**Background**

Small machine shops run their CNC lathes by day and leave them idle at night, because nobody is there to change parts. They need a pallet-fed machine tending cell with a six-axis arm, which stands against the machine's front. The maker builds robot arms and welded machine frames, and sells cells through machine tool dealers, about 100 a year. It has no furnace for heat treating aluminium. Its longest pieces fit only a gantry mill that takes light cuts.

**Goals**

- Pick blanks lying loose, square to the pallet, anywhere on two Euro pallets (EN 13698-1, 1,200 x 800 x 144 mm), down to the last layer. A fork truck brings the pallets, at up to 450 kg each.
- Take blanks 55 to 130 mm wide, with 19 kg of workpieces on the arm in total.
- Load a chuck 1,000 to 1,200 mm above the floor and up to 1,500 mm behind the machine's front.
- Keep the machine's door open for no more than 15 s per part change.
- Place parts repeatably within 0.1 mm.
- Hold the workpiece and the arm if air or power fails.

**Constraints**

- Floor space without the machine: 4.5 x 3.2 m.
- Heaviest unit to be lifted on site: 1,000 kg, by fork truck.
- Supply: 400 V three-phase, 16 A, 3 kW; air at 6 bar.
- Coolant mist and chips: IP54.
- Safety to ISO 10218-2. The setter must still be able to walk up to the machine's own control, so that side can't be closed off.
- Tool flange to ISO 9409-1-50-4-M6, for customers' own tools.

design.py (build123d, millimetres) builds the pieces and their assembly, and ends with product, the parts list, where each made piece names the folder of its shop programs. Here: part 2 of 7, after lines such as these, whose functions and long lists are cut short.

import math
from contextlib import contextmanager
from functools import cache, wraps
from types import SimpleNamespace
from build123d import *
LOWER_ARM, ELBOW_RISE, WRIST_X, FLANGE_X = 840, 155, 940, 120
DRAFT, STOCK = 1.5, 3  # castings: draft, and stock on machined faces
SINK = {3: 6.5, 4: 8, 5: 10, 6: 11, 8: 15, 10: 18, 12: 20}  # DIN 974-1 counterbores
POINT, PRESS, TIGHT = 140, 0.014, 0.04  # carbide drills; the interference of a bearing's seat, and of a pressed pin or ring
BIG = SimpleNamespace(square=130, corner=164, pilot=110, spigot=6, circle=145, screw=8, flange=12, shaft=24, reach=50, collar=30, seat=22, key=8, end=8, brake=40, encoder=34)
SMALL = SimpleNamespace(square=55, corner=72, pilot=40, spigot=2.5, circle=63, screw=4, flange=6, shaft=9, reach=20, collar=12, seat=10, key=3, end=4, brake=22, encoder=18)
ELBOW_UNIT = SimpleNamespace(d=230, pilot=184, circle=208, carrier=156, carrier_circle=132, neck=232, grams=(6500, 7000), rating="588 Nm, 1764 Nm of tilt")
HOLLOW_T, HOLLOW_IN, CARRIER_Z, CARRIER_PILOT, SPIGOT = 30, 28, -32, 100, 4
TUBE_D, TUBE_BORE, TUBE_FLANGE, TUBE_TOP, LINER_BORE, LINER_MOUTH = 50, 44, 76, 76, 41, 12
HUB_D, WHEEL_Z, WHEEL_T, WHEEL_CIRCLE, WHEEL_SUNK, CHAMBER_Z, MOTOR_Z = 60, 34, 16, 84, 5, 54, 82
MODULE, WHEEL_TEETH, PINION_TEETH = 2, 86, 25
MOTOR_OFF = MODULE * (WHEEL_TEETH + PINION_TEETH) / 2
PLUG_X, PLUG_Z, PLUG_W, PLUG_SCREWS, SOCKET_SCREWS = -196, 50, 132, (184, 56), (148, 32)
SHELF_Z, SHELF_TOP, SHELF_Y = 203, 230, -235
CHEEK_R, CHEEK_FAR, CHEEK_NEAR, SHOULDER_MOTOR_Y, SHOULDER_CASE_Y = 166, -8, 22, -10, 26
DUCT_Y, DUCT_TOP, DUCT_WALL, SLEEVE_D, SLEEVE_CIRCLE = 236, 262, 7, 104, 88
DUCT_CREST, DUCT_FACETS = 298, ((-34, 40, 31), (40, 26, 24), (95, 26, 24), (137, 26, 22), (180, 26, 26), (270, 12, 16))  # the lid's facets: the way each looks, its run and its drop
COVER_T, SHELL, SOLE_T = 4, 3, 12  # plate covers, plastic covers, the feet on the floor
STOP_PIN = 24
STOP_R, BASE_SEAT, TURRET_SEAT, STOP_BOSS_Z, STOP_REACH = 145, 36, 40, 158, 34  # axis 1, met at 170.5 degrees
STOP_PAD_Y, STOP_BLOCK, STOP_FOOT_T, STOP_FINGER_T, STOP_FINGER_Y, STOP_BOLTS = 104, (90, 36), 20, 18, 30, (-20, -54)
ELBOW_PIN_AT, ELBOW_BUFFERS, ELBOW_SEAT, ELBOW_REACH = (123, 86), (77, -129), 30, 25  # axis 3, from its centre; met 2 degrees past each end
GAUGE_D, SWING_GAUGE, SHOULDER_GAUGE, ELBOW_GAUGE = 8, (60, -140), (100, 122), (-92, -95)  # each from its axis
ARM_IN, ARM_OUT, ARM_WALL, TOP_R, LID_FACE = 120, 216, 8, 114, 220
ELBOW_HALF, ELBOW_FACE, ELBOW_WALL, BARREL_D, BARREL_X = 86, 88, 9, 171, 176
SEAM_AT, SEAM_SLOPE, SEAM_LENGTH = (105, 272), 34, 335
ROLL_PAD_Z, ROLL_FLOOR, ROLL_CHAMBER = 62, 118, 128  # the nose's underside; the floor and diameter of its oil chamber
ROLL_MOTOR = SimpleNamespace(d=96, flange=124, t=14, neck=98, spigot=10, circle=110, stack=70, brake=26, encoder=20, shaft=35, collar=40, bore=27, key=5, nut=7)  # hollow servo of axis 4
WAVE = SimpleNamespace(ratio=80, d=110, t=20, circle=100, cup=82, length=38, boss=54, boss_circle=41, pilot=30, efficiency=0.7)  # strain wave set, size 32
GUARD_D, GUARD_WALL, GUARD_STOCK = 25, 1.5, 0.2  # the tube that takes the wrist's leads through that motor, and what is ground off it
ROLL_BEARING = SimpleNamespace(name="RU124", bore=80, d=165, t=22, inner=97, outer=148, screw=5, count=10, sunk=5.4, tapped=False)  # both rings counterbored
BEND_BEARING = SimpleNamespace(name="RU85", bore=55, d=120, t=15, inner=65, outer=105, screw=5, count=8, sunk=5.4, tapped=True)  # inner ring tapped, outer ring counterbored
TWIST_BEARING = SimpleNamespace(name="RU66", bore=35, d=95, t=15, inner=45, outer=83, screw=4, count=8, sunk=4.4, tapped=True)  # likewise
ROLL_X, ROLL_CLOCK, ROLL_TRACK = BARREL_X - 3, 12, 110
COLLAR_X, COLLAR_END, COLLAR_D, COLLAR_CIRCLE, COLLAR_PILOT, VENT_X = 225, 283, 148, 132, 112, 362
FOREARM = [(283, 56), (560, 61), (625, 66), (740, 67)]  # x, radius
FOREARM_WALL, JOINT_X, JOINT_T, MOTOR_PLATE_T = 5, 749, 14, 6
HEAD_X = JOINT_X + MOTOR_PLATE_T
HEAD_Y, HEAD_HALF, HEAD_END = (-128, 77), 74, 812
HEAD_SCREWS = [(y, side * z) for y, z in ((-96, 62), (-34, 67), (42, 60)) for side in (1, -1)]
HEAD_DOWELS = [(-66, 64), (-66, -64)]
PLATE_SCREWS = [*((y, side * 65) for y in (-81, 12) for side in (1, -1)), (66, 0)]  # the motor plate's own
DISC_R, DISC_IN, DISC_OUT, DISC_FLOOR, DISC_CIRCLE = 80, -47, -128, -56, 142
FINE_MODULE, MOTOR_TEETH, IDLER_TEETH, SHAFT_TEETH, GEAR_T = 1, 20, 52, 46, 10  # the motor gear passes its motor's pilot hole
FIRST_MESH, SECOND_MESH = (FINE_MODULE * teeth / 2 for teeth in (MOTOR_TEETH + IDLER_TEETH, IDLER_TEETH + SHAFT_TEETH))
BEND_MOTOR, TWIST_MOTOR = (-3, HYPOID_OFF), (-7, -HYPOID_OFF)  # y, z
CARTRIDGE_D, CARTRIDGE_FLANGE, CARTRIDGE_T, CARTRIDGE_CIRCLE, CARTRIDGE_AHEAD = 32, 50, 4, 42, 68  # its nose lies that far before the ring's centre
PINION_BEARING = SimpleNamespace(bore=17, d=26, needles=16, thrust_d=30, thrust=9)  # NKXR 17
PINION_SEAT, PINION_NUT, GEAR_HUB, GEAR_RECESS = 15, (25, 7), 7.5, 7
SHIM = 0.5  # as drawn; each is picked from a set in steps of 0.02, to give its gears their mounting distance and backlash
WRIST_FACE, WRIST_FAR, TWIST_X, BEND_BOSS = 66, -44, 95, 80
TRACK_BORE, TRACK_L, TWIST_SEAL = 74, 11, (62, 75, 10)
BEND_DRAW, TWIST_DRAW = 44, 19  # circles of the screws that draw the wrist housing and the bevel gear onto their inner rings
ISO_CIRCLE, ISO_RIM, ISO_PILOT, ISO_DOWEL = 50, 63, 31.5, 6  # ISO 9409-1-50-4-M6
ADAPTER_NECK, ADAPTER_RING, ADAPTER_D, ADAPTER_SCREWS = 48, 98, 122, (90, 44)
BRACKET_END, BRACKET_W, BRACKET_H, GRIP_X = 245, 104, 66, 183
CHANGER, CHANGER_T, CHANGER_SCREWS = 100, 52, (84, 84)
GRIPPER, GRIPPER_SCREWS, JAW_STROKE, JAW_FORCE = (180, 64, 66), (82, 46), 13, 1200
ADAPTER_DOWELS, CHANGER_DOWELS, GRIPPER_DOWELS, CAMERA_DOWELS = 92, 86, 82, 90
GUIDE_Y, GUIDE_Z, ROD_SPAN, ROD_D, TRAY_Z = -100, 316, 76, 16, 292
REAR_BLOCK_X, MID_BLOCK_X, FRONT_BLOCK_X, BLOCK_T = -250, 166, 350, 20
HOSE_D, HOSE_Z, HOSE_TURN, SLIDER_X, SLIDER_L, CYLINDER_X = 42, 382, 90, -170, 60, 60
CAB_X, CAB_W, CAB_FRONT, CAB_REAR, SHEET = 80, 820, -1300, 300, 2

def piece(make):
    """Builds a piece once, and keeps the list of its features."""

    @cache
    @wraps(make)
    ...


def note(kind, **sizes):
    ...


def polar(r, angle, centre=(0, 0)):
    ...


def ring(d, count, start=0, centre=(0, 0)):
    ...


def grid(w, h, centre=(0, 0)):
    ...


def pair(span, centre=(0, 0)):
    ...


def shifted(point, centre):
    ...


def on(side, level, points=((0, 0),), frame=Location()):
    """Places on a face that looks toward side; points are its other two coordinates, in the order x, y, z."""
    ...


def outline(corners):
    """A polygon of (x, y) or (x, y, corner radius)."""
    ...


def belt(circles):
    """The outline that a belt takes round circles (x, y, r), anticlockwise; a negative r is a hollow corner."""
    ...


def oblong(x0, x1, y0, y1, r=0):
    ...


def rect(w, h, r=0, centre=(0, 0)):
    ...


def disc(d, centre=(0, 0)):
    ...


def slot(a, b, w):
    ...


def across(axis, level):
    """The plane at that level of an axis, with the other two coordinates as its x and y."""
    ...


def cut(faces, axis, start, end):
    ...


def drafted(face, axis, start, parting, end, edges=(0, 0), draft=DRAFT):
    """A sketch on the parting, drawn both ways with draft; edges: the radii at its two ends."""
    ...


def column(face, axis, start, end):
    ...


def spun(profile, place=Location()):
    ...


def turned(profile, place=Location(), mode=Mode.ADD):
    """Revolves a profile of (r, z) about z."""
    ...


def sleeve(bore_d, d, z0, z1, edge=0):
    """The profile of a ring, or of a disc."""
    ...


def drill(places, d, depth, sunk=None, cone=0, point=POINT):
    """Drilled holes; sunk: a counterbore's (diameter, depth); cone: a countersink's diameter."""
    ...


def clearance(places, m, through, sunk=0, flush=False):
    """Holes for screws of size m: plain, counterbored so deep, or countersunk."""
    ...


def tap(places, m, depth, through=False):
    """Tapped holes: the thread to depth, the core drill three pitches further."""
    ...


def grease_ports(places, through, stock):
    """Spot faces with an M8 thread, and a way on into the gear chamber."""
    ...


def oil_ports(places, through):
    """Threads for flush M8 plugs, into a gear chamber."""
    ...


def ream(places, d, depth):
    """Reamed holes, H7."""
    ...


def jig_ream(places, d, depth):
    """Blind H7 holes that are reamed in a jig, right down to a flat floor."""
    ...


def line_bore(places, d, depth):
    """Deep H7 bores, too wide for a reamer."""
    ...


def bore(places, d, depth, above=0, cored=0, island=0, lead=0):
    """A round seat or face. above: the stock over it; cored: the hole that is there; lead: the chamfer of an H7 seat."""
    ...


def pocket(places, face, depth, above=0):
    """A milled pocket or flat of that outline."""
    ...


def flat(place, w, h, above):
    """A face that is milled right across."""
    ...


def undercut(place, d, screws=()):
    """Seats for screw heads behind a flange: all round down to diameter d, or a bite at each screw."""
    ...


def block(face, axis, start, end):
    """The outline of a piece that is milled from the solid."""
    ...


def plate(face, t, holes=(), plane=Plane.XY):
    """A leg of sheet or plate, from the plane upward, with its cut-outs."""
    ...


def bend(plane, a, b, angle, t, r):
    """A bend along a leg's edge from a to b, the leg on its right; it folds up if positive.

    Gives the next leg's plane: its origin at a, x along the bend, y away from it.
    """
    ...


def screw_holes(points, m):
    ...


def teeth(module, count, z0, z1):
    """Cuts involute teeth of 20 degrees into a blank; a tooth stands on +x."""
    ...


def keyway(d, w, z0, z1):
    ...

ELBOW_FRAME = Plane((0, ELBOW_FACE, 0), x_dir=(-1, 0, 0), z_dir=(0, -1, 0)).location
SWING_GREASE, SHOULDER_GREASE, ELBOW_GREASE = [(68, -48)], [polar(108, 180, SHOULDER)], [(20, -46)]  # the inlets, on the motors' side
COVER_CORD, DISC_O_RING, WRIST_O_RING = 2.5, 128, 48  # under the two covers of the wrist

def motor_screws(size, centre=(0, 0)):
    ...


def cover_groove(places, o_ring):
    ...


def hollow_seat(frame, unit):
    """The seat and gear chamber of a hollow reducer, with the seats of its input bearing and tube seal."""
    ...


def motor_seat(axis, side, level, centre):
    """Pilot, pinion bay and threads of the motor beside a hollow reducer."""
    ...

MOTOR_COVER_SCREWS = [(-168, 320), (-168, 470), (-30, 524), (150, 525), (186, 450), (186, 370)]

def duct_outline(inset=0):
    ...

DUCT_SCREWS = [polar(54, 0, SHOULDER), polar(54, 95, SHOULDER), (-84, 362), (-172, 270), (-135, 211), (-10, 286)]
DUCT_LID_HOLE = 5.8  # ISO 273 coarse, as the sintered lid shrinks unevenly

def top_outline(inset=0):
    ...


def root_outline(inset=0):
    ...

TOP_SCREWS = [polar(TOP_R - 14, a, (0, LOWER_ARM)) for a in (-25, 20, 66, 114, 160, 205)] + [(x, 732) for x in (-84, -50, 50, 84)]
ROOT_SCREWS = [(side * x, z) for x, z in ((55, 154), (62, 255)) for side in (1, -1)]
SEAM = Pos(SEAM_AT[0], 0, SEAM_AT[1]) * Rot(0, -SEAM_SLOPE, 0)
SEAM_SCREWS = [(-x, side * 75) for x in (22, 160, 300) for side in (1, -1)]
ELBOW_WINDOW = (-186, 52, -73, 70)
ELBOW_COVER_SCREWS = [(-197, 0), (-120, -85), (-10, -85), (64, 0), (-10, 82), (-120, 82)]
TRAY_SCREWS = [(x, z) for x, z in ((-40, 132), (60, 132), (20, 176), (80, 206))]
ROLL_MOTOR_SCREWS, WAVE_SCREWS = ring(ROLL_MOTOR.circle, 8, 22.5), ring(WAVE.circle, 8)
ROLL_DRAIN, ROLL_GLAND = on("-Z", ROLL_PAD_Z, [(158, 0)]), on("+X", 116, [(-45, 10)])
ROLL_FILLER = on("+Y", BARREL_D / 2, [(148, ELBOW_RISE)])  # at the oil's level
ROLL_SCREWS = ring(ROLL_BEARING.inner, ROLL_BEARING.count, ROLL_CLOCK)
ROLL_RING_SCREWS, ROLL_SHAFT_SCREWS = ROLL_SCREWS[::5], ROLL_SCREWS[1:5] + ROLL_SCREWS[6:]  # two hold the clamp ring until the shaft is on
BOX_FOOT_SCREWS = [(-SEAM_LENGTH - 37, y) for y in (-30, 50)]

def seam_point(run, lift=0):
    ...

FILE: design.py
@cache
def elbow_body():
    side = [(*seam_point(-14, STOCK + 2), 10), (*seam_point(402, STOCK + 2), 22), (-218, -72, 70), (-124, -116, 110), (64, -116, 100), (118, -20, 90), (118, 40, 10), (140, 70, 20), (140, 240, 30)]
    barrel = Pos(0, 0, ELBOW_RISE) * Rot(0, 90, 0)
    with BuildPart() as body:
        add(drafted(outline(side), "Y", -ELBOW_HALF, 0, ELBOW_HALF, (7, 7), 1))
        add(drafted(disc(ELBOW_UNIT.neck + 2), "Y", 0, 0, ELBOW_FACE + STOCK, draft=1))
        add(drafted(disc(2 * STOP_PIN, ELBOW_PIN_AT), "Y", 0, 0, ELBOW_FACE + STOCK, draft=1))  # round the stop pin
        nose = drafted(oblong(100, BARREL_X + STOCK + 2, 40, 270), "Y", -100, 0, 100, draft=1)
        add(nose & spun(sleeve(0, BARREL_D, 90, 200), barrel))
        add(drafted(oblong(110, BARREL_X + 1, ROLL_PAD_Z - STOCK, 150, 4), "Y", -16, 0, 16, (3, 3), 1))  # the pad of the oil drain
        add(drafted(outline([(96, 40, 6), (150, 62, 6), (150, 120, 6), (96, 120, 6)]), "Y", 0, 0, ELBOW_HALF - 6, (0, 4)))  # rib
        brow = [(*seam_point(4, -4), 6), (*seam_point(190, -4), 6), (*seam_point(190, -18), 6), (98, 240, 10), (104, 96, 6), (132, 96, 6), (132, 240, 24)]
        add(drafted(outline(brow), "Y", ELBOW_HALF - 4, ELBOW_HALF - 4, ELBOW_HALF + 6, (0, 3), 3))
        scoop = belt([(-108, 88, 15), (-190, 27, 21), (-180, -42, 28), (-122, -78, 15), (-MOTOR_OFF, 0, -43)])
        add(drafted(scoop, "Y", 34, ELBOW_HALF + 1, ELBOW_HALF + 1, (5, 0)), mode=Mode.SUBTRACT)
    return body.part


@cache
def elbow_core():
    """The motor's room, open at the seam and at the far side, with the two gear chambers."""
    floor = ELBOW_FACE - MOTOR_Z - STOCK
    low = [(*seam_point(17, -16), 12), (*seam_point(384, -16), 16), (-207, -65, 60), (-121, -105, 100), (60, -105, 92), (100, -20, 84)]
    high = [(*seam_point(26, -17), 12), (*seam_point(226, -17), 6), (30, 124, 60), (93, 88, 8)]
    mouth = [(*seam_point(24, 45), 4), (*seam_point(SEAM_LENGTH - 22, 45), 4), (*seam_point(SEAM_LENGTH - 22, -24), 4), (*seam_point(24, -24), 4)]
    with BuildPart() as core:
        add(drafted(outline(low), "Y", ELBOW_WALL + 2 - ELBOW_HALF, floor, floor, (4, 0), 1))
        add(drafted(outline(high), "Y", 0, 0, ELBOW_HALF - ELBOW_WALL, (0, 4), 1))
        add(drafted(outline(mouth), "Y", -64, 0, 0, draft=1))
        add(drafted(outline([mouth[0], (*seam_point(210, 45), 4), (*seam_point(210, -24), 4), mouth[3]]), "Y", 0, 0, 64, draft=1))
        add(drafted(oblong(*ELBOW_WINDOW, 14), "Y", -ELBOW_HALF - 40, -50, -50, draft=1))
        add(spun([(0, -45), (ELBOW_UNIT.pilot / 2 - 5.5, -45), (ELBOW_UNIT.pilot / 2 - 4, CHAMBER_Z - STOCK), (TUBE_BORE / 2, CHAMBER_Z - STOCK), (TUBE_BORE / 2, MOTOR_Z + 8), (0, MOTOR_Z + 8)], ELBOW_FRAME))
        room, neck, chamber = ROLL_MOTOR.d / 2 + 6, ROLL_MOTOR.d / 2 - 3, ROLL_CHAMBER / 2 - 6
        add(spun([(0, -24), (room, -24, 10), (room, 93, 3), (neck, 93), (neck, ROLL_FLOOR + STOCK), (chamber, ROLL_FLOOR + STOCK, 3), (chamber, BARREL_X + 45), (0, BARREL_X + 52)], Pos(0, 0, ELBOW_RISE) * Rot(0, 90, 0)))
    return core.part


@piece
def make_elbow_housing():
    axis = [(0, ELBOW_RISE)]
    with BuildPart() as elbow:
        add(elbow_body())
        add(elbow_core(), mode=Mode.SUBTRACT)
        hollow_seat(ELBOW_FRAME, ELBOW_UNIT)
        bore(on("+Y", ELBOW_FACE, [ELBOW_PIN_AT]), 2 * STOP_PIN + 2, 0, above=STOCK + 3)
        ream(on("+Y", ELBOW_FACE, [ELBOW_PIN_AT]), STOP_PIN, ELBOW_SEAT)
        ream(on("+Y", ELBOW_HALF, [ELBOW_GAUGE]), GAUGE_D, 14)
        oil_ports(ROLL_FILLER, BARREL_D / 2 - 62)
        pocket(on("-Y", ELBOW_FACE - MOTOR_Z, [(-MOTOR_OFF, 0)]), rect(BIG.square + 4, BIG.square + 4, 22), 0, above=STOCK + 1)
        motor_seat("elbow", "-Y", ELBOW_FACE - MOTOR_Z, (-MOTOR_OFF, 0))
        grease_ports(on("-Y", ELBOW_FACE - MOTOR_Z, ELBOW_GREASE), MOTOR_Z - CHAMBER_Z, STOCK + 1)
        tap(on("-Y", -ELBOW_HALF, ELBOW_COVER_SCREWS), 5, 11, through=True)
        tap(on("-Y", -ELBOW_HALF, TRAY_SCREWS), 8, 11, through=True)
        bore(on("+X", BARREL_X, axis), BARREL_D + 44, 0, above=STOCK + 3, cored=116)
        bore(on("+X", BARREL_X, axis), ROLL_BEARING.d + 0.04, BARREL_X - ROLL_X, cored=116, lead=0.5)
        pilot = ROLL_FLOOR + ROLL_MOTOR.t
        bore(on("+X", ROLL_X, axis), ROLL_CHAMBER, ROLL_X - pilot, cored=116)
        bore(on("+X", pilot, axis), ROLL_MOTOR.flange, ROLL_MOTOR.t, cored=ROLL_MOTOR.d - 6, lead=0.8)
        bore(on("+X", ROLL_FLOOR, axis), ROLL_MOTOR.neck, 27, cored=ROLL_MOTOR.d - 6, lead=1)  # the motor's O-ring seals here, behind its screws
        tap(on("+X", ROLL_FLOOR, [shifted(p, axis[0]) for p in ROLL_MOTOR_SCREWS]), 5, 13)
        bore(ROLL_GLAND, 34, 0, above=4)
        tap(ROLL_GLAND, 20, 18, through=True)
        tap(on("+X", ROLL_X, ring(ROLL_BEARING.outer, ROLL_BEARING.count, ROLL_CLOCK, axis[0])), ROLL_BEARING.screw, 14)
        bore(ROLL_DRAIN, 20, 0, above=STOCK + 1)
        tap(ROLL_DRAIN, 8, 12)
        drill([ROLL_DRAIN[0] * Pos(0, 0, -12)], 6, ELBOW_RISE - ROLL_CHAMBER / 2 - ROLL_PAD_Z - 11)
        flat(on("+Z", 0, [(-195, 0)], SEAM)[0], 450, 190, STOCK + 3)
        tap(on("+Z", 0, SEAM_SCREWS, SEAM), 5, 11)
        tap(on("+Z", 0, BOX_FOOT_SCREWS, SEAM), 6, 10)
    return elbow.part


ALONG_X = Rot(0, 90, 0)


def head_section(y0, y1, half, far, near, draft=DRAFT):
    """A section of the wrist's head, widest at the parting z = 0."""
    lean = half * math.tan(math.radians(draft))
    return outline([(y0, 0), (y0 + lean, -half, far), (y1 - lean, -half, near), (y1, 0), (y1 - lean, half, near), (y0 + lean, half, far)])


def joint_outline():
    return head_section(*HEAD_Y, HEAD_HALF, 36, 58)


@cache
def forearm_body():
    lean = math.tan(math.radians(1))
    tube = [(0, COLLAR_X - 8), (COLLAR_D / 2, COLLAR_X - STOCK), (COLLAR_D / 2, COLLAR_END + 1, 3), (FOREARM[0][1] + 2, COLLAR_END + 2.5), (FOREARM[0][1], COLLAR_END + 5), *((r, x) for x, r in FOREARM[1:]), (0, FOREARM[-1][0])]
    with BuildPart() as body:
        add(spun(tube, ALONG_X))
        flange = drafted(oblong(JOINT_X - JOINT_T - 2.5, JOINT_X + STOCK + 90 * lean, -150, 100), "Z", -90, 0, 90, draft=1)
        add(flange & column(joint_outline(), "X", JOINT_X - 30, JOINT_X + 30))
        add(drafted(disc(24, (VENT_X, 0)), "Z", 50, 50, FOREARM[0][1] + 7, (0, 2), 3))
    return body.part


@cache
def forearm_core():
    inside = [(r - FOREARM_WALL, x) for x, r in FOREARM]
    with BuildPart() as core:
        add(spun([(0, COLLAR_X - 66), (44, COLLAR_X - 60), (44, COLLAR_END - 20), (inside[0][0], COLLAR_END + 4), *inside[1:], (inside[-1][0], JOINT_X + 60), (0, JOINT_X + 68)], ALONG_X))
    return core.part


@piece
def make_forearm():
    with BuildPart() as forearm:
        add(forearm_body())
        add(forearm_core(), mode=Mode.SUBTRACT)
        bore(on("-X", COLLAR_X), COLLAR_D + 4, 0, above=7, cored=84)
        bore(on("-X", COLLAR_X), COLLAR_PILOT, 5, cored=88, lead=0.5)
        clearance(on("-X", COLLAR_X, ring(COLLAR_CIRCLE, 12, 15)), 6, COLLAR_END - COLLAR_X + 1)
        undercut(on("-X", COLLAR_END)[0], COLLAR_CIRCLE - 12)
        flat(on("+X", JOINT_X, [(sum(HEAD_Y) / 2, 0)])[0], 210, 160, STOCK + 3)
        bore(on("+X", JOINT_X), 2 * FOREARM[-1][1] - 6, SMALL.flange + 6, cored=120)  # clears the motors' flanges
        clearance(on("+X", JOINT_X, HEAD_SCREWS), 6, JOINT_T + 1)
        undercut(on("+X", JOINT_X - JOINT_T)[0], 0, HEAD_SCREWS)
        ream(on("+X", JOINT_X, HEAD_DOWELS), 6, 9)
        tap(on("+Z", FOREARM[0][1] + 7, [(VENT_X, 0)]), 8, 12, through=True)
    return forearm.part


def train(motor):
    """Motor, idler and pinion shaft of a wrist drive, as (y, z)."""
    return [motor, (motor[0] - FIRST_MESH, motor[1]), (motor[0] - FIRST_MESH - SECOND_MESH, motor[1])]


GEAR_X = JOINT_X + 10
GEAR_FLOOR = GEAR_X + GEAR_T + GEAR_HUB + PINION_BEARING.thrust + CARTRIDGE_T + SHIM
GEAR_ROOM, GEAR_ROOM_HALF, IDLER_SPIGOT = GEAR_FLOOR - HEAD_X, 56, (10, 4)
LONG_CARTRIDGE = WRIST_X - CARTRIDGE_AHEAD - GEAR_FLOOR + SHIM
WRIST_AXIS = [(WRIST_X, 0)]
HEAD_FILLER, HEAD_DRAIN = on("+Z", HEAD_HALF, [(HEAD_X + 14, -8)]), on("-Z", -DISC_R, [(WRIST_X, -108)])


@cache
def wrist_head_body():
    rows = [(HEAD_X - 8, *HEAD_Y, HEAD_HALF, 36, 58), (HEAD_X + 22, *HEAD_Y, HEAD_HALF, 36, 58), (HEAD_END - 12, -126, 62, 68, 32, 50, 3), (HEAD_END + 2, -125, 36, 62, 30, 42, 5)]
    neck = [(HEAD_X + 20, -126, -20, 70, 30, 30), (HEAD_END + 4, -124, -52, 62, 22, 16), (WRIST_X - 70, -121, -53, 64, 14, 10), (WRIST_X - 10, -119, -53, 76, 10, 8)]
    stocked = drafted(oblong(HEAD_X - STOCK - 2, WRIST_X + 100, -200, 200), "Z", -90, 0, 90, draft=1)
    with BuildPart() as body:
        loft([across("X", x) * head_section(*sizes) for x, *sizes in rows], ruled=True)
        add(drafted(oblong(HEAD_X - 50, HEAD_END + 1, -200, 200), "Z", -90, 0, 90), mode=Mode.INTERSECT)
        loft([across("X", x) * head_section(*sizes) for x, *sizes in neck], ruled=True)
        faces = drafted(oblong(WRIST_X - 100, WRIST_X + 100, DISC_OUT - STOCK - 2, DISC_IN + STOCK + 2), "Z", -90, 0, 90, draft=1)
        add(faces & column(disc(2 * DISC_R, WRIST_AXIS[0]), "Y", -150, 0))
        add(stocked, mode=Mode.INTERSECT)
    return body.part


@cache
def wrist_head_core():
    """The gear room, the chamber of axis 5 and the way between them."""
    with BuildPart() as core:
        add(drafted(oblong(HEAD_X - 50, GEAR_FLOOR - STOCK, -114, 23, 3), "Z", -44, 0, 44, draft=1) & column(oblong(-117, 26, -50, 50, 26), "X", HEAD_X - 60, HEAD_END))
        add(drafted(outline([(HEAD_X, -113), (WRIST_X, -113), (WRIST_X, -63), (HEAD_END - 11, -63, 6), (HEAD_END - 11, 0), (HEAD_X, 0)]), "Z", -7, 0, 7, draft=1))
        add(drafted(outline([(HEAD_X, -30), (HEAD_END - 10, -30, 6), (HEAD_END - 10, 22, 10), (HEAD_X, 22)]), "Z", -36, 0, 36, (4, 4), 1))
        add(spun([(0, DISC_OUT - 50), (56, DISC_OUT - 50), (56, DISC_FLOOR - STOCK - 1, 3), (40, DISC_FLOOR - STOCK - 1), (40, DISC_IN + 45), (0, DISC_IN + 45)], on("+Y", 0, WRIST_AXIS)[0]))
    return core.part


@piece
def make_wrist_head():
    with BuildPart() as head:
        add(wrist_head_body())
        add(wrist_head_core(), mode=Mode.SUBTRACT)
        flat(on("-X", HEAD_X, [(sum(HEAD_Y) / 2, 0)])[0], 210, 160, STOCK + 3)
        pocket(on("-X", HEAD_X), outline([(-119, -GEAR_ROOM_HALF, 25), (56, -GEAR_ROOM_HALF, 48), (56, GEAR_ROOM_HALF, 48), (-119, GEAR_ROOM_HALF, 25)]), GEAR_ROOM)
        oil_ports(HEAD_FILLER, HEAD_HALF - GEAR_ROOM_HALF)
        oil_ports(HEAD_DRAIN, DISC_R - BEND_BEARING.d / 2 - 2)
        tap(on("-X", HEAD_X, HEAD_SCREWS), 6, 14)
        tap(on("-X", HEAD_X, PLATE_SCREWS), 4, 12)
        ream(on("-X", HEAD_X, HEAD_DOWELS), 6, 10)
        for _, idler, shaft in (train(BEND_MOTOR), train(TWIST_MOTOR)):
            line_bore(on("-X", GEAR_FLOOR, [shaft]), CARTRIDGE_D, 107)
            tap(on("-X", GEAR_FLOOR, ring(CARTRIDGE_CIRCLE, 4, 45, shaft)), 4, 11)
            bore(on("-X", GEAR_FLOOR, [idler]), IDLER_SPIGOT[0], IDLER_SPIGOT[1] + 0.5, lead=0.3)
            tap(on("-X", GEAR_FLOOR + IDLER_SPIGOT[1] + 0.5, [idler]), 5, 10)
        bore(on("+Y", DISC_IN, WRIST_AXIS), 2 * DISC_R + 4, 0, above=STOCK + 3)
        bore(on("+Y", DISC_IN, WRIST_AXIS), BEND_BOSS + 10, DISC_IN - DISC_FLOOR + 1, lead=0.5)  # seal 80 x 90 x 5
        tap(on("+Y", DISC_IN, ring(BEND_BEARING.outer, BEND_BEARING.count, 22.5, WRIST_AXIS[0])), BEND_BEARING.screw, DISC_IN - DISC_FLOOR, through=True)
        bore(on("-Y", DISC_OUT, WRIST_AXIS), 2 * DISC_R + 4, 0, above=STOCK + 3)
        bore(on("-Y", DISC_OUT, WRIST_AXIS), BEND_BEARING.d + 4, DISC_FLOOR - BEND_BEARING.t - DISC_OUT)
        bore(on("-Y", DISC_FLOOR - BEND_BEARING.t, WRIST_AXIS), BEND_BEARING.d, BEND_BEARING.t, lead=0.5)
        tap(on("-Y", DISC_OUT, ring(DISC_CIRCLE, 8, 22.5, WRIST_AXIS[0])), 4, 10)
        cover_groove(on("-Y", DISC_OUT, WRIST_AXIS), DISC_O_RING)
    return head.part


def wrist_outline(inset=0):
    return outline([(-58 + inset, 36 - inset, 44 - inset), (-58 + inset, -62 + inset, 44 - inset), (78 - inset, -62 + inset, 10), (92 - inset, -14, 10), (78 - inset, 36 - inset, 10)])


WRIST_SCREWS = [(-46, -13), (-24, 25), (-24, -51), (34, 25), (34, -51), (72, -50), (80, -14)]
WRIST_FILLER, WRIST_DRAIN = on("+Z", 37, [(-8, 20)]), on("-Z", -63, [(36, 0)])

@cache
def wrist_housing_body():
    with BuildPart() as body:
        add(drafted(wrist_outline(-1), "Y", WRIST_FAR + 2, 0, WRIST_FACE + STOCK, (8, 0)))
        nose = drafted(oblong(2, TWIST_X + 2 + STOCK + 1, -60, 60), "Y", -60, 0, 60, draft=1)
        add(nose & spun([(0, 0), (30, 0), (44, 14), (44, 78), (50, 84), (50, 110), (0, 110)], ALONG_X))
        add(drafted(disc(BEND_BOSS + 8), "Y", DISC_FLOOR - 7 - STOCK, 0, 0, draft=1))
    return body.part


@cache
def wrist_housing_core():
    with BuildPart() as core:
        add(spun([(0, -95), (10.5, -95), (10.5, -28), (17, -28), (17, WRIST_FACE + 40), (0, WRIST_FACE + 40)], on("+Y", 0)[0]))
        add(spun([(0, 16), (34, 16, 3), (34, TWIST_X + 50), (0, TWIST_X + 50)], ALONG_X))
        add(drafted(oblong(-49, 68, -53, 25, 34), "Y", -32, 0, 46, (5, 5)))
    return core.part


@piece
def make_wrist_housing():
    with BuildPart() as housing:
        add(wrist_housing_body())
        add(wrist_housing_core(), mode=Mode.SUBTRACT)
        bore(on("-Y", DISC_FLOOR - 7), BEND_BOSS + 12, 0, above=STOCK + 1)
        bore(on("-Y", DISC_FLOOR - 7), BEND_BOSS + 24, 7, island=BEND_BEARING.bore)
        bore(on("-Y", DISC_FLOOR), BEND_BOSS + 24, TRACK_L, island=TRACK_BORE + TIGHT)
        bore(on("-Y", DISC_FLOOR - 7), 27, 31.5)
        bore(on("-Y", DISC_FLOOR - 7), 32 - PRESS, 9, cored=27, lead=0.5)  # bearing 6002
        tap(on("-Y", DISC_FLOOR - 7, ring(BEND_DRAW, BEND_BEARING.count)), BEND_BEARING.screw, 18.5)
        flat(on("+Y", WRIST_FACE, [(17, -13)])[0], 160, 110, STOCK + 1)
        bore(on("+Y", WRIST_FACE), 39.5, WRIST_FACE + 31)
        bore(on("+Y", WRIST_FACE), 42 - PRESS, 18, cored=39.5, lead=0.5)  # bearing 6004
        tap(on("+Y", WRIST_FACE, WRIST_SCREWS), 4, 10)
        cover_groove(on("+Y", WRIST_FACE), WRIST_O_RING)
        bore(on("+X", TWIST_X + 2), 104, 0, above=STOCK + 2)
        bore(on("+X", TWIST_X + 2), TWIST_BEARING.d, 2, lead=0.5)
        bore(on("+X", TWIST_X), TWIST_SEAL[1] - 1, TWIST_X - 13)
        bore(on("+X", TWIST_X), TWIST_SEAL[1], TWIST_SEAL[2], cored=TWIST_SEAL[1] - 1, lead=0.5)
        oil_ports(WRIST_FILLER, 14)
        oil_ports(WRIST_DRAIN, 11)
        tap(on("+X", TWIST_X, ring(TWIST_BEARING.outer, TWIST_BEARING.count, 22.5)), TWIST_BEARING.screw, 9)
    return housing.part


# ================================================================ covers of the arm
VENT_PLUG = (-72, LOWER_ARM + 14)
BOX_INLET, ROLL_LEAD, GROMMET = (-26, 197), (-130, -30), 25  # y, z of the ways out of the elbow
BOX_LEADS = ((-4, -4, 7), (4, 4, 6), (4, -4, 6))  # y, z from the inlet, and diameter: valves, air and Ethernet
ELBOW_COVER_H = 110
COVER_BACK = ((-234, ELBOW_COVER_H), (-348, -30))  # the elbow cover's rear slope, from the seam


@piece
def make_upper_arm_cover():
    with BuildPart() as cover:
        plate(top_outline(3), COVER_T, screw_holes(TOP_SCREWS, 5), across("Y", LID_FACE + COVER_T))
        tap(on("+Y", LID_FACE + COVER_T, [VENT_PLUG]), 8, COVER_T, through=True)
    return cover.part


@piece
def make_root_cover():
    with BuildPart() as cover:
        plate(root_outline(), COVER_T, screw_holes(ROOT_SCREWS, 5), across("Y", LID_FACE + COVER_T))
    return cover.part


def duct_hood(inset=0):
    """The duct's outline, raised to its crest and bevelled by flat facets."""
    hood = column(duct_outline(inset + 0.5), "Y", DUCT_TOP - inset, DUCT_CREST - inset)
    for angle, run, drop in DUCT_FACETS:
        x, z = polar(1, angle)
        edge = (Rot(0, 0, -angle) * duct_outline()).bounding_box().max.X - run
        facet = Plane((x * edge, DUCT_CREST, z * edge), z_dir=(x * drop, run, z * drop))
        hood = hood.split(facet.offset(-inset), Keep.BOTTOM)
    return hood


@piece
def make_duct_lid():
    with BuildPart() as lid:
        add(duct_hood())
        add(duct_hood(SHELL).cut(*(column(disc(16, p), "Y", DUCT_TOP - 5, DUCT_CREST) for p in DUCT_SCREWS)), mode=Mode.SUBTRACT)
        cut([disc(SINK[5], p) for p in DUCT_SCREWS], "Y", DUCT_TOP + COVER_T, DUCT_CREST)
        cut([disc(DUCT_LID_HOLE, p) for p in DUCT_SCREWS], "Y", DUCT_TOP, DUCT_CREST)
    return lid.part


@piece
def make_disc_cover():
    with BuildPart() as cover:
        plate(disc(2 * DISC_R - 2, WRIST_AXIS[0]), COVER_T, screw_holes(ring(DISC_CIRCLE, 8, 22.5, WRIST_AXIS[0]), 4), across("Y", DISC_OUT))
    return cover.part


@piece
def make_wrist_cover():
    with BuildPart() as cover:
        plate(wrist_outline(1), COVER_T, screw_holes(WRIST_SCREWS, 4), across("Y", WRIST_FACE + COVER_T))
    return cover.part


@piece
def make_duct_sleeve():
    """Guards the harness where it enters the lower arm's hub."""
    with BuildPart() as guard:
        turned([(32, -4), (SLEEVE_CIRCLE / 2 - 7, -4, 0.5), (SLEEVE_CIRCLE / 2 - 7, 0), (SLEEVE_D / 2, 0, 0.5), (SLEEVE_D / 2, DUCT_Y - ARM_OUT + 2, 1), (32, DUCT_Y - ARM_OUT + 2, 2)])
        tap(on("-Z", 0, ring(SLEEVE_CIRCLE, 3, 50)), 5, 14)
    return guard.part


def skirted(hood, base, level, r):
    """A hood on a flat base whose top lies at that level, with a round foot."""
    body = hood + column(base, "Z", level - 8, level)
    foot = body.faces().filter_by_position(Axis.Z, level - 0.01, level + 0.01).sort_by(SortBy.AREA)[-1]
    return body.fillet(r, foot.inner_wires()[0].edges()) if r else body


def formed(hood, flange):
    """A sheet that is drawn over hood(SHELL) and trimmed to the flange's outline; z from the flange's underside."""
    base = rect(2000, 2000)
    return (skirted(hood(0), base, SHELL, FOOT_R) - skirted(hood(SHELL), base, 0, FOOT_R + SHELL)) & column(flange, "Z", 0, 400)


def faceted(corners, high, facets, r, inset):
    """A hood with draft on a plain outline, cut by facets (a point, the way it looks), with all its edges rounded."""
    foot = Face(outline(corners).outer_wire().offset_2d(-inset, Kind.INTERSECTION)) if inset else outline(corners)
    hood = column(foot, "Z", -4, high - inset)
    hood = hood.draft(hood.faces().filter_by(Plane.XY, reverse=True), Plane.XY, FORM_DRAFT)
    for point, way in facets:
        hood = hood.split(Plane(point, z_dir=way).offset(-inset), Keep.BOTTOM)
    return hood.fillet(r - inset, [edge for edge in hood.edges() if edge.center().Z > -3])


FORM_DRAFT, FOOT_R = 3, 2  # vacuum-formed covers
MOTOR_COVER_H, MOTOR_COVER_WAIST, ELBOW_MOTOR_H = 274, 182, 122
MOTOR_COVER_FACE, ELBOW_MOTOR_FACE = across("Y", CHEEK_FAR), across("Y", -ELBOW_HALF)
ROLL_OUTLET = Pos(ELBOW_WINDOW[1] + SHELL, -ELBOW_HALF) * Rot(0, 0, -FORM_DRAFT) * on("+X", 0, [(ROLL_LEAD[0] + ELBOW_HALF, ROLL_LEAD[1])])[0]  # square to the cover's wall


def motor_hood(inset):
    mouth = [(-157, 200), (141, 200), (141, 308), (173, 352), (173, 478), (140, 515), (-40, 512), (-157, 476)]
    facets = [((-147, 0, MOTOR_COVER_WAIST), (-1, 0, 1)), ((0, 230, MOTOR_COVER_WAIST), (0, -3, 2))]
    return faceted(mouth, MOTOR_COVER_H, facets, 12, inset)


def motor_flange():
    """Open below, where the turret's shelf closes the cover."""
    low = SHELF_TOP + 11
    return outline([(-163, low), (145, low), (145, 306, 12), (163, 330, 12), (190, 332, 10), (198, 470, 30), (158, 537, 20), (-40, 535, 20), (-179, 486, 12), (-179, 300, 10), (-163, 284, 12)])


@piece
def make_motor_cover():
    """Over the motors of axes 1 and 2."""
    with BuildPart() as cover:
        add(MOTOR_COVER_FACE * formed(motor_hood, motor_flange()))
        clearance(on("+Y", CHEEK_FAR, MOTOR_COVER_SCREWS), 5, SHELL)
    return cover.part


def elbow_hood(inset):
    """z from the elbow's seam."""
    (x0, z0), (x1, z1) = COVER_BACK
    return faceted([(-380, -68), (40, -68), (40, 68), (-380, 68)], ELBOW_COVER_H, [((-180, 0, ELBOW_COVER_H), (140, 0, 218)), ((x0, 0, z0), (z1 - z0, 0, x0 - x1))], 10, inset)


def elbow_flange():
    return oblong(-SEAM_LENGTH, 0, -83, 83, 8)


def cover_inlet():
    """Where the leads to the valve box pass the elbow cover, square to its rear slope; in the elbow's coordinates."""
    top, foot = ((SEAM * Pos(x, BOX_INLET[0], z)).position for x, z in COVER_BACK)
    slope = top - foot
    return Plane(foot + slope * (BOX_INLET[1] - foot.Z) / slope.Z, x_dir=(0, -1, 0), z_dir=(-slope.Z, 0, slope.X)).location


@piece
def make_elbow_cover():
    with BuildPart() as cover:
        add(formed(elbow_hood, elbow_flange()))
        clearance(on("-Z", 0, SEAM_SCREWS), 5, SHELL)
        drill([SEAM.inverse() * cover_inlet()], GROMMET, SHELL + 0.5)
    return cover.part


def elbow_motor_hood(inset):
    x0, x1, z0, z1 = ELBOW_WINDOW
    return faceted([(x0 - SHELL, z0 - SHELL), (x1 + SHELL, z0 - SHELL), (x1 + SHELL, z1 + SHELL), (x0 - SHELL, z1 + SHELL)], ELBOW_MOTOR_H, (), 17, inset)


def elbow_motor_flange():
    x0, x1, z0, z1 = ELBOW_WINDOW
    return oblong(x0 - 19, x1 + 20, z0 - 20, z1 + 20, 50)


@piece
def make_elbow_motor_cover():
    with BuildPart() as cover:
        add(ELBOW_MOTOR_FACE * formed(elbow_motor_hood, elbow_motor_flange()))
        clearance(on("+Y", -ELBOW_HALF, ELBOW_COVER_SCREWS), 5, SHELL)
        drill([ROLL_OUTLET], 20.5, SHELL + 1)  # a gland M20
    return cover.part


@piece
def make_connector_plate():
    with BuildPart() as panel:
        plate(rect(PLUG_SCREWS[0] + 20, 76, 6, (0, PLUG_Z)), COVER_T, [*screw_holes(grid(*PLUG_SCREWS, (0, PLUG_Z)), 6), rect(PLUG_W + 2, 40, 4, (0, PLUG_Z))], across("X", PLUG_X - COVER_T))
        tap(on("-X", PLUG_X - COVER_T, grid(*SOCKET_SCREWS, (0, PLUG_Z))), 4, COVER_T, through=True)
    return panel.part


# ================================================================ gears and shafts
GREASE_WAYS = ring(130, 3, 30)


def gear_blank(bore_d, module, count, width, hub=()):
    top = module * (count + 2) / 2
    turned([(bore_d / 2, 0, 0.3), (top, 0), (top, width), *hub, (bore_d / 2, hub[-1][1] if hub else width, 0.3)])
    teeth(module, count, 0, width)


@piece
def make_centre_gear():
    with BuildPart() as gear:
        gear_blank(HUB_D, MODULE, WHEEL_TEETH, WHEEL_T)
        clearance(on("+Z", WHEEL_T, ring(WHEEL_CIRCLE, 6)), 5, WHEEL_T, sunk=WHEEL_SUNK)
        clearance(on("+Z", WHEEL_T, GREASE_WAYS), 6, WHEEL_T)
    return gear.part


@piece
def make_motor_pinion():
    with BuildPart() as gear:
        gear_blank(BIG.shaft, MODULE, PINION_TEETH, BIG.seat)
        keyway(BIG.shaft, BIG.key, 0, BIG.seat)
    return gear.part


@piece
def make_motor_gear():
    with BuildPart() as gear:
        gear_blank(SMALL.shaft, FINE_MODULE, MOTOR_TEETH, GEAR_T)
        keyway(SMALL.shaft, SMALL.key, 0, GEAR_T)
    return gear.part


@piece
def make_idler_gear():
    with BuildPart() as gear:
        gear_blank(16 - PRESS, FINE_MODULE, IDLER_TEETH, GEAR_T)  # two bearings 688
    return gear.part


@piece
def make_shaft_gear():
    with BuildPart() as gear:
        top, nut, end = FINE_MODULE * (SHAFT_TEETH + 2) / 2, PINION_NUT[0] / 2 + 3.5, GEAR_T + GEAR_HUB
        turned([(PINION_SEAT / 2, GEAR_RECESS, 0.3), (nut, GEAR_RECESS), (nut, 0), (top, 0), (top, GEAR_T), (nut - 1, GEAR_T), (nut - 1, end), (PINION_SEAT / 2, end, 0.3)])
        teeth(FINE_MODULE, SHAFT_TEETH, 0, GEAR_T)
        keyway(PINION_SEAT, 5, 0, end)
    return gear.part


def make_stop_pin(seat, reach):
    """Its seat is ground oversize, to be pressed into a reamed hole. It is tough, and a crash bends it."""
    r, free = (STOP_PIN + TIGHT) / 2, STOP_PIN / 2 - 0.1
    with BuildPart() as pin:
        turned([(0, 0), (r, 0, 1), (r, seat), (free, seat + 1), (free, seat + reach, 1), (0, seat + reach)])
    return pin.part


@piece
def make_base_stop_pin():
    return make_stop_pin(BASE_SEAT, STOP_REACH)


@piece
def make_turret_stop_pin():
    return make_stop_pin(TURRET_SEAT, STOP_REACH)


@piece
def make_elbow_stop_pin():
    return make_stop_pin(ELBOW_SEAT, ELBOW_REACH)


@piece
def make_stop_block():
    """On the lower arm; its finger meets the turret's front buffer with the face x = 0."""
    (long, wide), under = STOP_BLOCK, STOP_PAD_Y - STOP_FOOT_T
    with BuildPart() as stop:
        block(outline([(0, STOP_FINGER_Y, 2), (STOP_FINGER_T, STOP_FINGER_Y, 6), (STOP_FINGER_T, STOP_PAD_Y), (STOP_FINGER_T - long, STOP_PAD_Y), (STOP_FINGER_T - long, under, 2), (0, under, 9)]), "Z", -wide / 2, wide / 2)
        clearance(on("-Y", under, [(x, 0) for x in STOP_BOLTS]), 12, STOP_FOOT_T, sunk=8)
    return stop.part


@piece
def make_idler_pin():
    """Its spigot sets the idler's two centre distances."""
    with BuildPart() as pin:
        foot, r = GEAR_FLOOR - GEAR_X - GEAR_T, IDLER_SPIGOT[0] / 2 - 0.005
        turned([(2.75, -IDLER_SPIGOT[1]), (r, -IDLER_SPIGOT[1], 0.3), (r, 0), (7, 0), (7, foot - 1), (5.2, foot - 1), (5.2, foot), (4, foot), (4, foot + GEAR_T - 0.2, 0.3), (2.75, foot + GEAR_T - 0.2)])
    return pin.part


@piece
def make_cartridge(length):
    """Holds the two bearings of a hypoid pinion, whose thrust rollers bear on its two ends."""
    b, back = PINION_BEARING, -CARTRIDGE_T
    with BuildPart() as cartridge:
        r, seat, way = CARTRIDGE_D / 2 - 0.01, (b.d - PRESS) / 2, b.d / 2 - 2
        turned([(seat, back, 0.3), (CARTRIDGE_FLANGE / 2, back, 0.3), (CARTRIDGE_FLANGE / 2, 0), (r, 0), (r, length, 0.4), (seat, length, 0.3), (seat, length - b.needles - 1), (way, length - b.needles - 1), (way, back + b.needles + 1), (seat, back + b.needles + 1)])
        clearance(on("-Z", back, ring(CARTRIDGE_CIRCLE, 4, 45)), 4, CARTRIDGE_T)
    return cartridge.part


def make_long_cartridge():
    return make_cartridge(LONG_CARTRIDGE)


@piece
def make_shim(bore_d, d, m=0, *holes):
    with BuildPart() as shim:
        plate(disc(d), SHIM, [disc(bore_d + 0.5), *screw_holes(holes, m)])
    return shim.part


def make_cartridge_shim():
    return make_shim(CARTRIDGE_D, CARTRIDGE_FLANGE, 4, *ring(CARTRIDGE_CIRCLE, 4, 45))


def make_bend_shim():
    return make_shim(BEND_BEARING.bore, 78, BEND_BEARING.screw, *ring(BEND_BEARING.inner, BEND_BEARING.count, 22.5))


def make_bevel_shim():
    return make_shim(TWIST_BEARING.bore, 60)


@piece
def make_seal_track():
    """A hardened ring on the wrist housing's boss, for the lip of axis 5's seal, with a cone that leads the lip on."""
    with BuildPart() as track:
        turned([(TRACK_BORE / 2, 0, 0.3), (BEND_BOSS / 2 - 1.2, 0), (BEND_BOSS / 2, 2), (BEND_BOSS / 2, TRACK_L, 0.3), (TRACK_BORE / 2, TRACK_L, 0.5)])
    return track.part


@piece
def make_cable_tube():
    """Hardened and ground where the seal's lip runs; a cone leads the lip on."""
    with BuildPart() as tube:
        z = CARRIER_Z - SPIGOT
        turned([(TUBE_BORE / 2, z, 1), (TUBE_FLANGE / 2 - 0.03, z, 0.5), (TUBE_FLANGE / 2 - 0.03, CARRIER_Z), (TUBE_D / 2, CARRIER_Z), (TUBE_D / 2, TUBE_TOP - 4), (TUBE_D / 2 - 1.4, TUBE_TOP), (TUBE_BORE / 2, TUBE_TOP, 0.8)])
    return tube.part


@piece
def make_tube_liner():
    """Pressed into a cable tube: the leads slide on it, and its flared mouth stands above the turret's shelf, so that nothing drains in."""
    foot, top, r, way = CARRIER_Z - SPIGOT + 1, TUBE_TOP + LINER_MOUTH, (TUBE_BORE + 0.08) / 2, LINER_BORE / 2
    with BuildPart() as liner:
        turned([(way, foot, 0.5), (r, foot, 0.5), (r, TUBE_TOP), (r + 2, TUBE_TOP), (r + 2, top, 0.3), (r + 0.8, top), (way, TUBE_TOP + 2)])
    return liner.part


ROLL_FRONT = ROLL_X + ROLL_BEARING.t
ROLL_FLANGE_X, ROLL_SCREW_X = COLLAR_X - 13, ROLL_FRONT + 10
WAVE_X, WAVE_BOSS_X, WAVE_BOSS_SCREWS = ROLL_FLOOR + ROLL_MOTOR.t, ROLL_X + 8, ring(WAVE.boss_circle, 8, 22.5)
ROLL_BRAKE_X = ROLL_FLOOR - ROLL_MOTOR.stack
ROLL_TAIL_X = ROLL_BRAKE_X - ROLL_MOTOR.brake - ROLL_MOTOR.encoder
ROLL_PLUG = (-34, -22, ROLL_TAIL_X - 8)  # the mouth of the motor's keyed socket, which looks down


@piece
def make_roll_shaft():
    """The hollow hub of axis 4, between flexspline and forearm, hardened where the seal's lip runs, and ground there and on the bearing's seat; z is the forearm's x."""
    end, way, pilot, seat = COLLAR_X + 4, GUARD_D / 2 + 0.03, WAVE.pilot / 2 + 0.02, ROLL_BEARING.bore / 2
    with BuildPart() as shaft:
        turned([(pilot, WAVE_BOSS_X, 0.5), (seat, WAVE_BOSS_X, 0.5), (seat, ROLL_FRONT), (ROLL_TRACK / 2, ROLL_FRONT, 0.5), (ROLL_TRACK / 2, ROLL_FLANGE_X), (COLLAR_D / 2 + 2, ROLL_FLANGE_X, 0.5), (COLLAR_D / 2 + 2, COLLAR_X, 0.5),
                (COLLAR_PILOT / 2 - 0.08, COLLAR_X), (COLLAR_PILOT / 2 - 0.08, end, 0.5), (39, end, 1), (39, ROLL_FRONT, 7), (way, ROLL_FRONT, 0.5), (way, WAVE_BOSS_X + 3), (pilot, WAVE_BOSS_X + 3)])
        clearance(on("+Z", end, ROLL_SHAFT_SCREWS), ROLL_BEARING.screw, end - ROLL_FRONT, sunk=end - ROLL_SCREW_X)
        clearance(on("+Z", ROLL_FRONT, WAVE_BOSS_SCREWS), 6, ROLL_FRONT - WAVE_BOSS_X)
        tap(on("+Z", COLLAR_X, ring(COLLAR_CIRCLE, 12, 15)), 6, COLLAR_X - ROLL_FLANGE_X, through=True)
    return shaft.part


@piece
def make_roll_clamp_ring():
    """Behind the bearing's inner ring, round the flexspline: the hub's screws draw the two together."""
    with BuildPart() as clamp:
        turned([(r, x, 0.5) for r, x in sleeve(WAVE.cup + 4, 110, ROLL_X - 10, ROLL_X)])
        tap(on("+Z", ROLL_X, ROLL_SCREWS), ROLL_BEARING.screw, 10, through=True)
    return clamp.part


@piece
def make_guard_tube():
    """Turns with the forearm, and keeps its leads off the motor's shaft. Its tail is hardened and ground for the motor's seal; a cone leads the lip on."""
    tail, r = ROLL_TAIL_X - 2, GUARD_D / 2
    with BuildPart() as guard:
        note("pipe", d=GUARD_D + 2 * GUARD_STOCK, wall=GUARD_WALL + GUARD_STOCK, start=tail, length=ROLL_FRONT - tail)
        turned([(r - GUARD_WALL, tail), (r - 0.9, tail), (r, tail + 3), (r, ROLL_FRONT), (r - GUARD_WALL, ROLL_FRONT)])
    return guard.part


@piece
def make_seal_ring():
    """The dark ring behind the forearm's collar; it holds a seal 110 x 130 x 8."""
    end = ROLL_FLANGE_X - 2
    with BuildPart() as holder:
        turned([(63, ROLL_FRONT, 0.5), (ROLL_BEARING.d / 2, ROLL_FRONT, 0.5), (ROLL_BEARING.d / 2, end, 1), (65, end, 0.5), (65, end - 8), (63, end - 8)])
        clearance(on("+Z", end, ring(ROLL_BEARING.outer, ROLL_BEARING.count, ROLL_CLOCK)), ROLL_BEARING.screw, end - ROLL_FRONT, sunk=9)
    return holder.part


TWIST_FRONT, TWIST_SPIGOT, BEVEL_SPIGOT, PILOT_FLOOR, DRAW_SUNK = TWIST_X + TWIST_BEARING.t, 9, 4, FLANGE_X - 5, 6.5


@piece
def make_tool_flange():
    """ISO 9409-1-50-4-M6; z is the wrist's x."""
    z, r = TWIST_FRONT - TWIST_SPIGOT, TWIST_BEARING.bore / 2
    with BuildPart() as flange:
        turned([(0, z), (r, z, 0.5), (r, TWIST_FRONT), (30, TWIST_FRONT), (30, TWIST_FRONT + 1), (ISO_RIM / 2, TWIST_FRONT + 1), (ISO_RIM / 2, FLANGE_X, 0.5), (0, FLANGE_X)])
        bore(on("+Z", FLANGE_X), ISO_PILOT, FLANGE_X - PILOT_FLOOR, lead=0.5)
        clearance(on("+Z", PILOT_FLOOR, ring(TWIST_DRAW, 4)), 6, PILOT_FLOOR - z, sunk=DRAW_SUNK)
        tap(on("+Z", FLANGE_X, ring(ISO_CIRCLE, 4, 45)), 6, FLANGE_X - TWIST_FRONT, through=True)
        ream(on("+Z", FLANGE_X, [(ISO_CIRCLE / 2, 0)]), ISO_DOWEL, 6)
        clearance(on("+Z", FLANGE_X, ring(TWIST_BEARING.inner, TWIST_BEARING.count, 22.5)), TWIST_BEARING.screw, FLANGE_X - TWIST_FRONT, sunk=4.5)
    return flange.part


@piece
def make_wrist_motor_plate():
    motors = [BEND_MOTOR, TWIST_MOTOR]
    with BuildPart() as wall:
        plate(joint_outline(), MOTOR_PLATE_T, [*screw_holes(HEAD_SCREWS, 6), *(disc(SMALL.pilot - 4, m) for m in motors)], across("X", JOINT_X))
        bore(on("-X", JOINT_X, motors), SMALL.pilot, MOTOR_PLATE_T + 0.5, cored=SMALL.pilot - 4, lead=0.3)
        tap(on("-X", JOINT_X, [p for m in motors for p in motor_screws(SMALL, m)]), SMALL.screw, MOTOR_PLATE_T, through=True)
        clearance(on("-X", JOINT_X, PLATE_SCREWS), 4, MOTOR_PLATE_T, flush=True)
        drill(on("+X", HEAD_X, [train(m)[1] for m in motors]), 10, 1)  # clears the idlers' screws
        ream(on("-X", JOINT_X, HEAD_DOWELS), 6, MOTOR_PLATE_T + 0.5)
    return wall.part


# ================================================================ tool
CAP_SCREWS, BRACKET_BEVEL = pair(80), 7
HOSE_BLOCK_X, HOSE_BLOCK_Y, CAMERA_SPAN = 122, 86, 38
HOSE_BLOCK_ENDS, HOSE_SEAT, HOSE_BLOCK_SCREWS = (HOSE_BLOCK_X - 22, HOSE_BLOCK_X + 26), 14, [(HOSE_BLOCK_X, z) for z in (-26, 26)]
HOSE_CATCH = [(HOSE_BLOCK_ENDS[0] + HOSE_SEAT / 2, HOSE_BLOCK_Y)]
FINGER_X, FINGER_L, FINGER_W, FINGER_T, FINGER_FOOT, JAW_PLATE_T = 24, 80, 40, 12, 22, 14  # FINGER_X: its pads, with the jaw shut
FINGER_PITCH, FINGER_PLACES = 12, 4  # with the jaws' stroke these take any blank from 48 to 146 wide
FINGER_SCREWS, FINGER_DOWELS = ring(26, 2, 90, (54, 0)), pair(FINGER_PITCH, (68, 0))
FINGER_HEEL, FINGER_END, FINGER_CRANK, FINGER_EYES = 40, 84, 14, pair(11, (69, 15))  # where its foot begins and ends, the height of its throat, and the foot's cross holes
JAW_SCREWS, JAW_DOWELS, JAW_SUNK = [(39, 0), (52, 0)], [(62, -7), (74, 7)], 6.5
PAD_H, PAD_Z = 6, FINGER_L - 10
PADS = pair(26, (0, PAD_Z))  # y, z: a round blank lies between the two, as in a vee
GRIP_Z = BRACKET_H / 2 + CHANGER_T + GRIPPER[2] + 2 + JAW_PLATE_T + PAD_Z  # where the finger tips hold a blank, from axis 6


@piece
def make_tool_adapter():
    with BuildPart() as adapter:
        turned([(12, -4), (ISO_PILOT / 2 - 0.02, -4, 0.5), (ISO_PILOT / 2 - 0.02, 0), (35, 0, 0.5), (35, 6), (42, 13), (42, ADAPTER_NECK), (ADAPTER_D / 2, ADAPTER_NECK, 2), (ADAPTER_D / 2, ADAPTER_RING, 2),
                (41, ADAPTER_RING, 1), (41, ADAPTER_NECK + 8), (37, ADAPTER_NECK + 4), (37, 16), (33, 12), (12, 12)])
        clearance(on("-Z", 0, ring(ISO_CIRCLE, 4, 45)), 6, 12)
        pocket(on("-Z", 0, [(ISO_CIRCLE / 2, 0)]), slot(*pair(2), ISO_DOWEL), 7)  # the pilot centres it, and the dowel stands in a slot
        clearance(on("-Z", ADAPTER_NECK, grid(*ADAPTER_SCREWS)), 6, ADAPTER_RING - ADAPTER_NECK, sunk=32)
        jig_ream(on("+Z", ADAPTER_RING, pair(ADAPTER_DOWELS)), 5, 10)
    return adapter.part


@piece
def make_gripper_bracket():
    """Open from end to end: a key reaches the flange's screws through it."""
    window = rect(68, 52, 9)
    with BuildPart() as bracket:
        flank = [(ADAPTER_RING, -BRACKET_W / 2), (BRACKET_END - BRACKET_BEVEL, -BRACKET_W / 2), (BRACKET_END, BRACKET_BEVEL - BRACKET_W / 2)]
        block(outline([*flank, *((x, -y) for x, y in reversed(flank))]), "Z", -BRACKET_H / 2, BRACKET_H / 2)
        for side, level in (("+Z", BRACKET_H / 2), ("-Z", -BRACKET_H / 2)):
            pocket(on(side, level, [(GRIP_X, 0)]), rect(92, 70, 12), BRACKET_H / 2 + 0.5)
            tap(on(side, level, grid(*CHANGER_SCREWS, (GRIP_X, 0))), 6, 12)
            ream(on(side, level, ring(CHANGER_DOWELS, 2, 90, (GRIP_X, 0))), 5, 8)
        pocket(on("-X", ADAPTER_RING), window, GRIP_X - 46 - ADAPTER_RING + 6)
        tap(on("-X", ADAPTER_RING, grid(*ADAPTER_SCREWS)), 6, 14)
        ream(on("-X", ADAPTER_RING, pair(ADAPTER_DOWELS)), 5, 8)
        pocket(on("+X", BRACKET_END), window, BRACKET_END - GRIP_X - 46 + 6)
        tap(on("+X", BRACKET_END, CAP_SCREWS), 4, 10)
        tap(on("+Y", BRACKET_W / 2, HOSE_BLOCK_SCREWS), 6, 12)
        tap(on("-Y", -BRACKET_W / 2, pair(CAMERA_SPAN, (GRIP_X, 0))), 4, 10)
        ream(on("-Y", -BRACKET_W / 2, pair(CAMERA_DOWELS, (GRIP_X, 0))), 4, 6)
    return bracket.part


@piece
def make_bracket_cap():
    with BuildPart() as cap:
        plate(rect(BRACKET_W - 2 * BRACKET_BEVEL, BRACKET_H, 3), SHEET, screw_holes(CAP_SCREWS, 4), across("X", BRACKET_END))
    return cap.part


@piece
def make_hose_block():
    """Takes the hose's end; two screws stand in a valley of its corrugation."""
    (x0, x1), y0, y1 = HOSE_BLOCK_ENDS, BRACKET_W / 2, HOSE_BLOCK_Y + 27
    with BuildPart() as holder:
        block(oblong(y0, y1, -35, 35, 3), "X", x0, x1)
        bore(on("-X", x0, [(HOSE_BLOCK_Y, 0)]), HOSE_D, HOSE_SEAT)
        drill(on("+X", x1, [(HOSE_BLOCK_Y, 0)]), 24, x1 - x0 - HOSE_SEAT + 0.5)
        clearance(on("+Y", y1, HOSE_BLOCK_SCREWS), 6, y1 - y0, sunk=y1 - y0 - 10)
        tap(on("+Z", 35, HOSE_CATCH) + on("-Z", -35, HOSE_CATCH), 5, 35 - HOSE_D / 2, through=True)
    return holder.part

@piece
def make_jaw_plate():
    t, row = JAW_PLATE_T, lambda points: sorted({(x + k * FINGER_PITCH, round(y)) for x, y in points for k in range(FINGER_PLACES)})
    with BuildPart() as jaw:
        block(outline([(33, 0), (108, 0), (122, 9), (122, t, 1), (27, t, 1), (27, 6)]), "Y", -FINGER_W / 2, FINGER_W / 2)
        clearance(on("+Z", t, JAW_SCREWS), 6, t, sunk=JAW_SUNK)
        tap(on("+Z", t, row(FINGER_SCREWS)), 6, t, through=True)
        ream(on("+Z", t, row(FINGER_DOWELS)), 4, 7)
        jig_ream(on("-Z", 0, JAW_DOWELS), 4, 6)
    return jaw.part


@piece
def make_finger():
    """A wide foot with two cross holes, a cranked slim shank, and a head with two pads."""
    face, half, neck = FINGER_X + PAD_H, FINGER_W / 2, FINGER_FOOT + 9
    back = face + FINGER_T
    with BuildPart() as finger:
        block(outline([(FINGER_HEEL, 0), (FINGER_END, 0), (FINGER_END, FINGER_FOOT, 2), (back + 5, FINGER_FOOT, 6.5), (back, neck, 6.5), (back, FINGER_L - 4), (back - 4, FINGER_L), (face, FINGER_L, 1), (face, FINGER_FOOT + 2, 4), (FINGER_HEEL, FINGER_CRANK, 6.5)]), "Y", -half, half)
        for side, y in (("+Y", half), ("-Y", -half)):
            pocket(on(side, y, [(face + 10, (FINGER_FOOT + PAD_Z - 10) / 2)]), rect(44, PAD_Z - 10 - FINGER_FOOT, 7), half / 2)
            drill(on(side, y, FINGER_EYES), 6, half + 0.5, cone=8)
        clearance(on("+Z", FINGER_FOOT, FINGER_SCREWS), 6, FINGER_FOOT)
        jig_ream(on("-Z", 0, FINGER_DOWELS), 4, 6)
        tap(on("-X", face, PADS), 6, FINGER_T, through=True)
    return finger.part


# ================================================================ hose guide
ROD_AT = [(GUIDE_Y + side * ROD_SPAN / 2, GUIDE_Z) for side in (1, -1)]
LOBE_R, RING_SCREWS, ROD_SEAT, BLOCK_SCREWS = 13, (-20, 20), 10, (GUIDE_Y - 16, GUIDE_Y - 42)
BLOCK_TOP, RING_FOOT = GUIDE_Z + LOBE_R, 9
WHEEL_HALF, WHEEL_BEARING = 26, (15, 32, 9)  # the hub's faces from the hose's plane; bearing 6002
AXLE_TOP, KEEPER_Z = WHEEL_HALF + 0.3, WHEEL_HALF + SHIM
ROD_L = FRONT_BLOCK_X - REAR_BLOCK_X - BLOCK_T + 2 * ROD_SEAT


@piece
def make_guide_tray():
    t, r, x0, x1 = 4, 5, REAR_BLOCK_X - 14, MID_BLOCK_X + 14
    top = TRAY_Z - t - r
    with BuildPart() as tray:
        leg = plate(outline([(x0, top), (x0, top - 26, 6), (-62, 116, 12), (92, 116, 12), (96, 196, 20), (x1, top - 26, 6), (x1, top)]), t, screw_holes(TRAY_SCREWS, 8), across("Y", -ELBOW_HALF))
        shelf = bend(leg, (x0, top), (x1, top), 90, t, r)
        start = -ELBOW_HALF - t - r
        holes = [(x - x0, start - y) for x in (REAR_BLOCK_X, MID_BLOCK_X) for y in BLOCK_SCREWS]
        plate(outline([(0, 0), (x1 - x0, 0), (x1 - x0, 60, 6), (0, 60, 6)]), t, screw_holes(holes, 6), shelf)
    return tray.part


def yoke(foot=False):
    """A slim bar with a round lobe on each rod: waisted below, or with a foot for the tray."""
    near, far = ((y, z, LOBE_R) for y, z in ROD_AT)
    waist = lambda side: (GUIDE_Y + side * 19, GUIDE_Z - 17, -7)
    if foot:
        return belt([near, far, (GUIDE_Y - 49, TRAY_Z + 2, 2), (GUIDE_Y - 4, TRAY_Z + 8, 8), (GUIDE_Y + 20, GUIDE_Z - 19, -9)])
    return belt([near, far, waist(-1), (GUIDE_Y, GUIDE_Z - 2, LOBE_R), waist(1)])


def rod_block(foot=True):
    block(yoke(foot), "X", -BLOCK_T / 2, BLOCK_T / 2)


@piece
def make_rear_rod_block():
    with BuildPart() as holder:
        rod_block()
        bore(on("+X", BLOCK_T / 2, ROD_AT), ROD_D, ROD_SEAT, lead=0.5)
        clearance(on("+X", BLOCK_T / 2 - ROD_SEAT, ROD_AT), 6, BLOCK_T - ROD_SEAT)
        tap(on("-Z", TRAY_Z, [(0, y) for y in BLOCK_SCREWS]), 6, 10)
    return holder.part
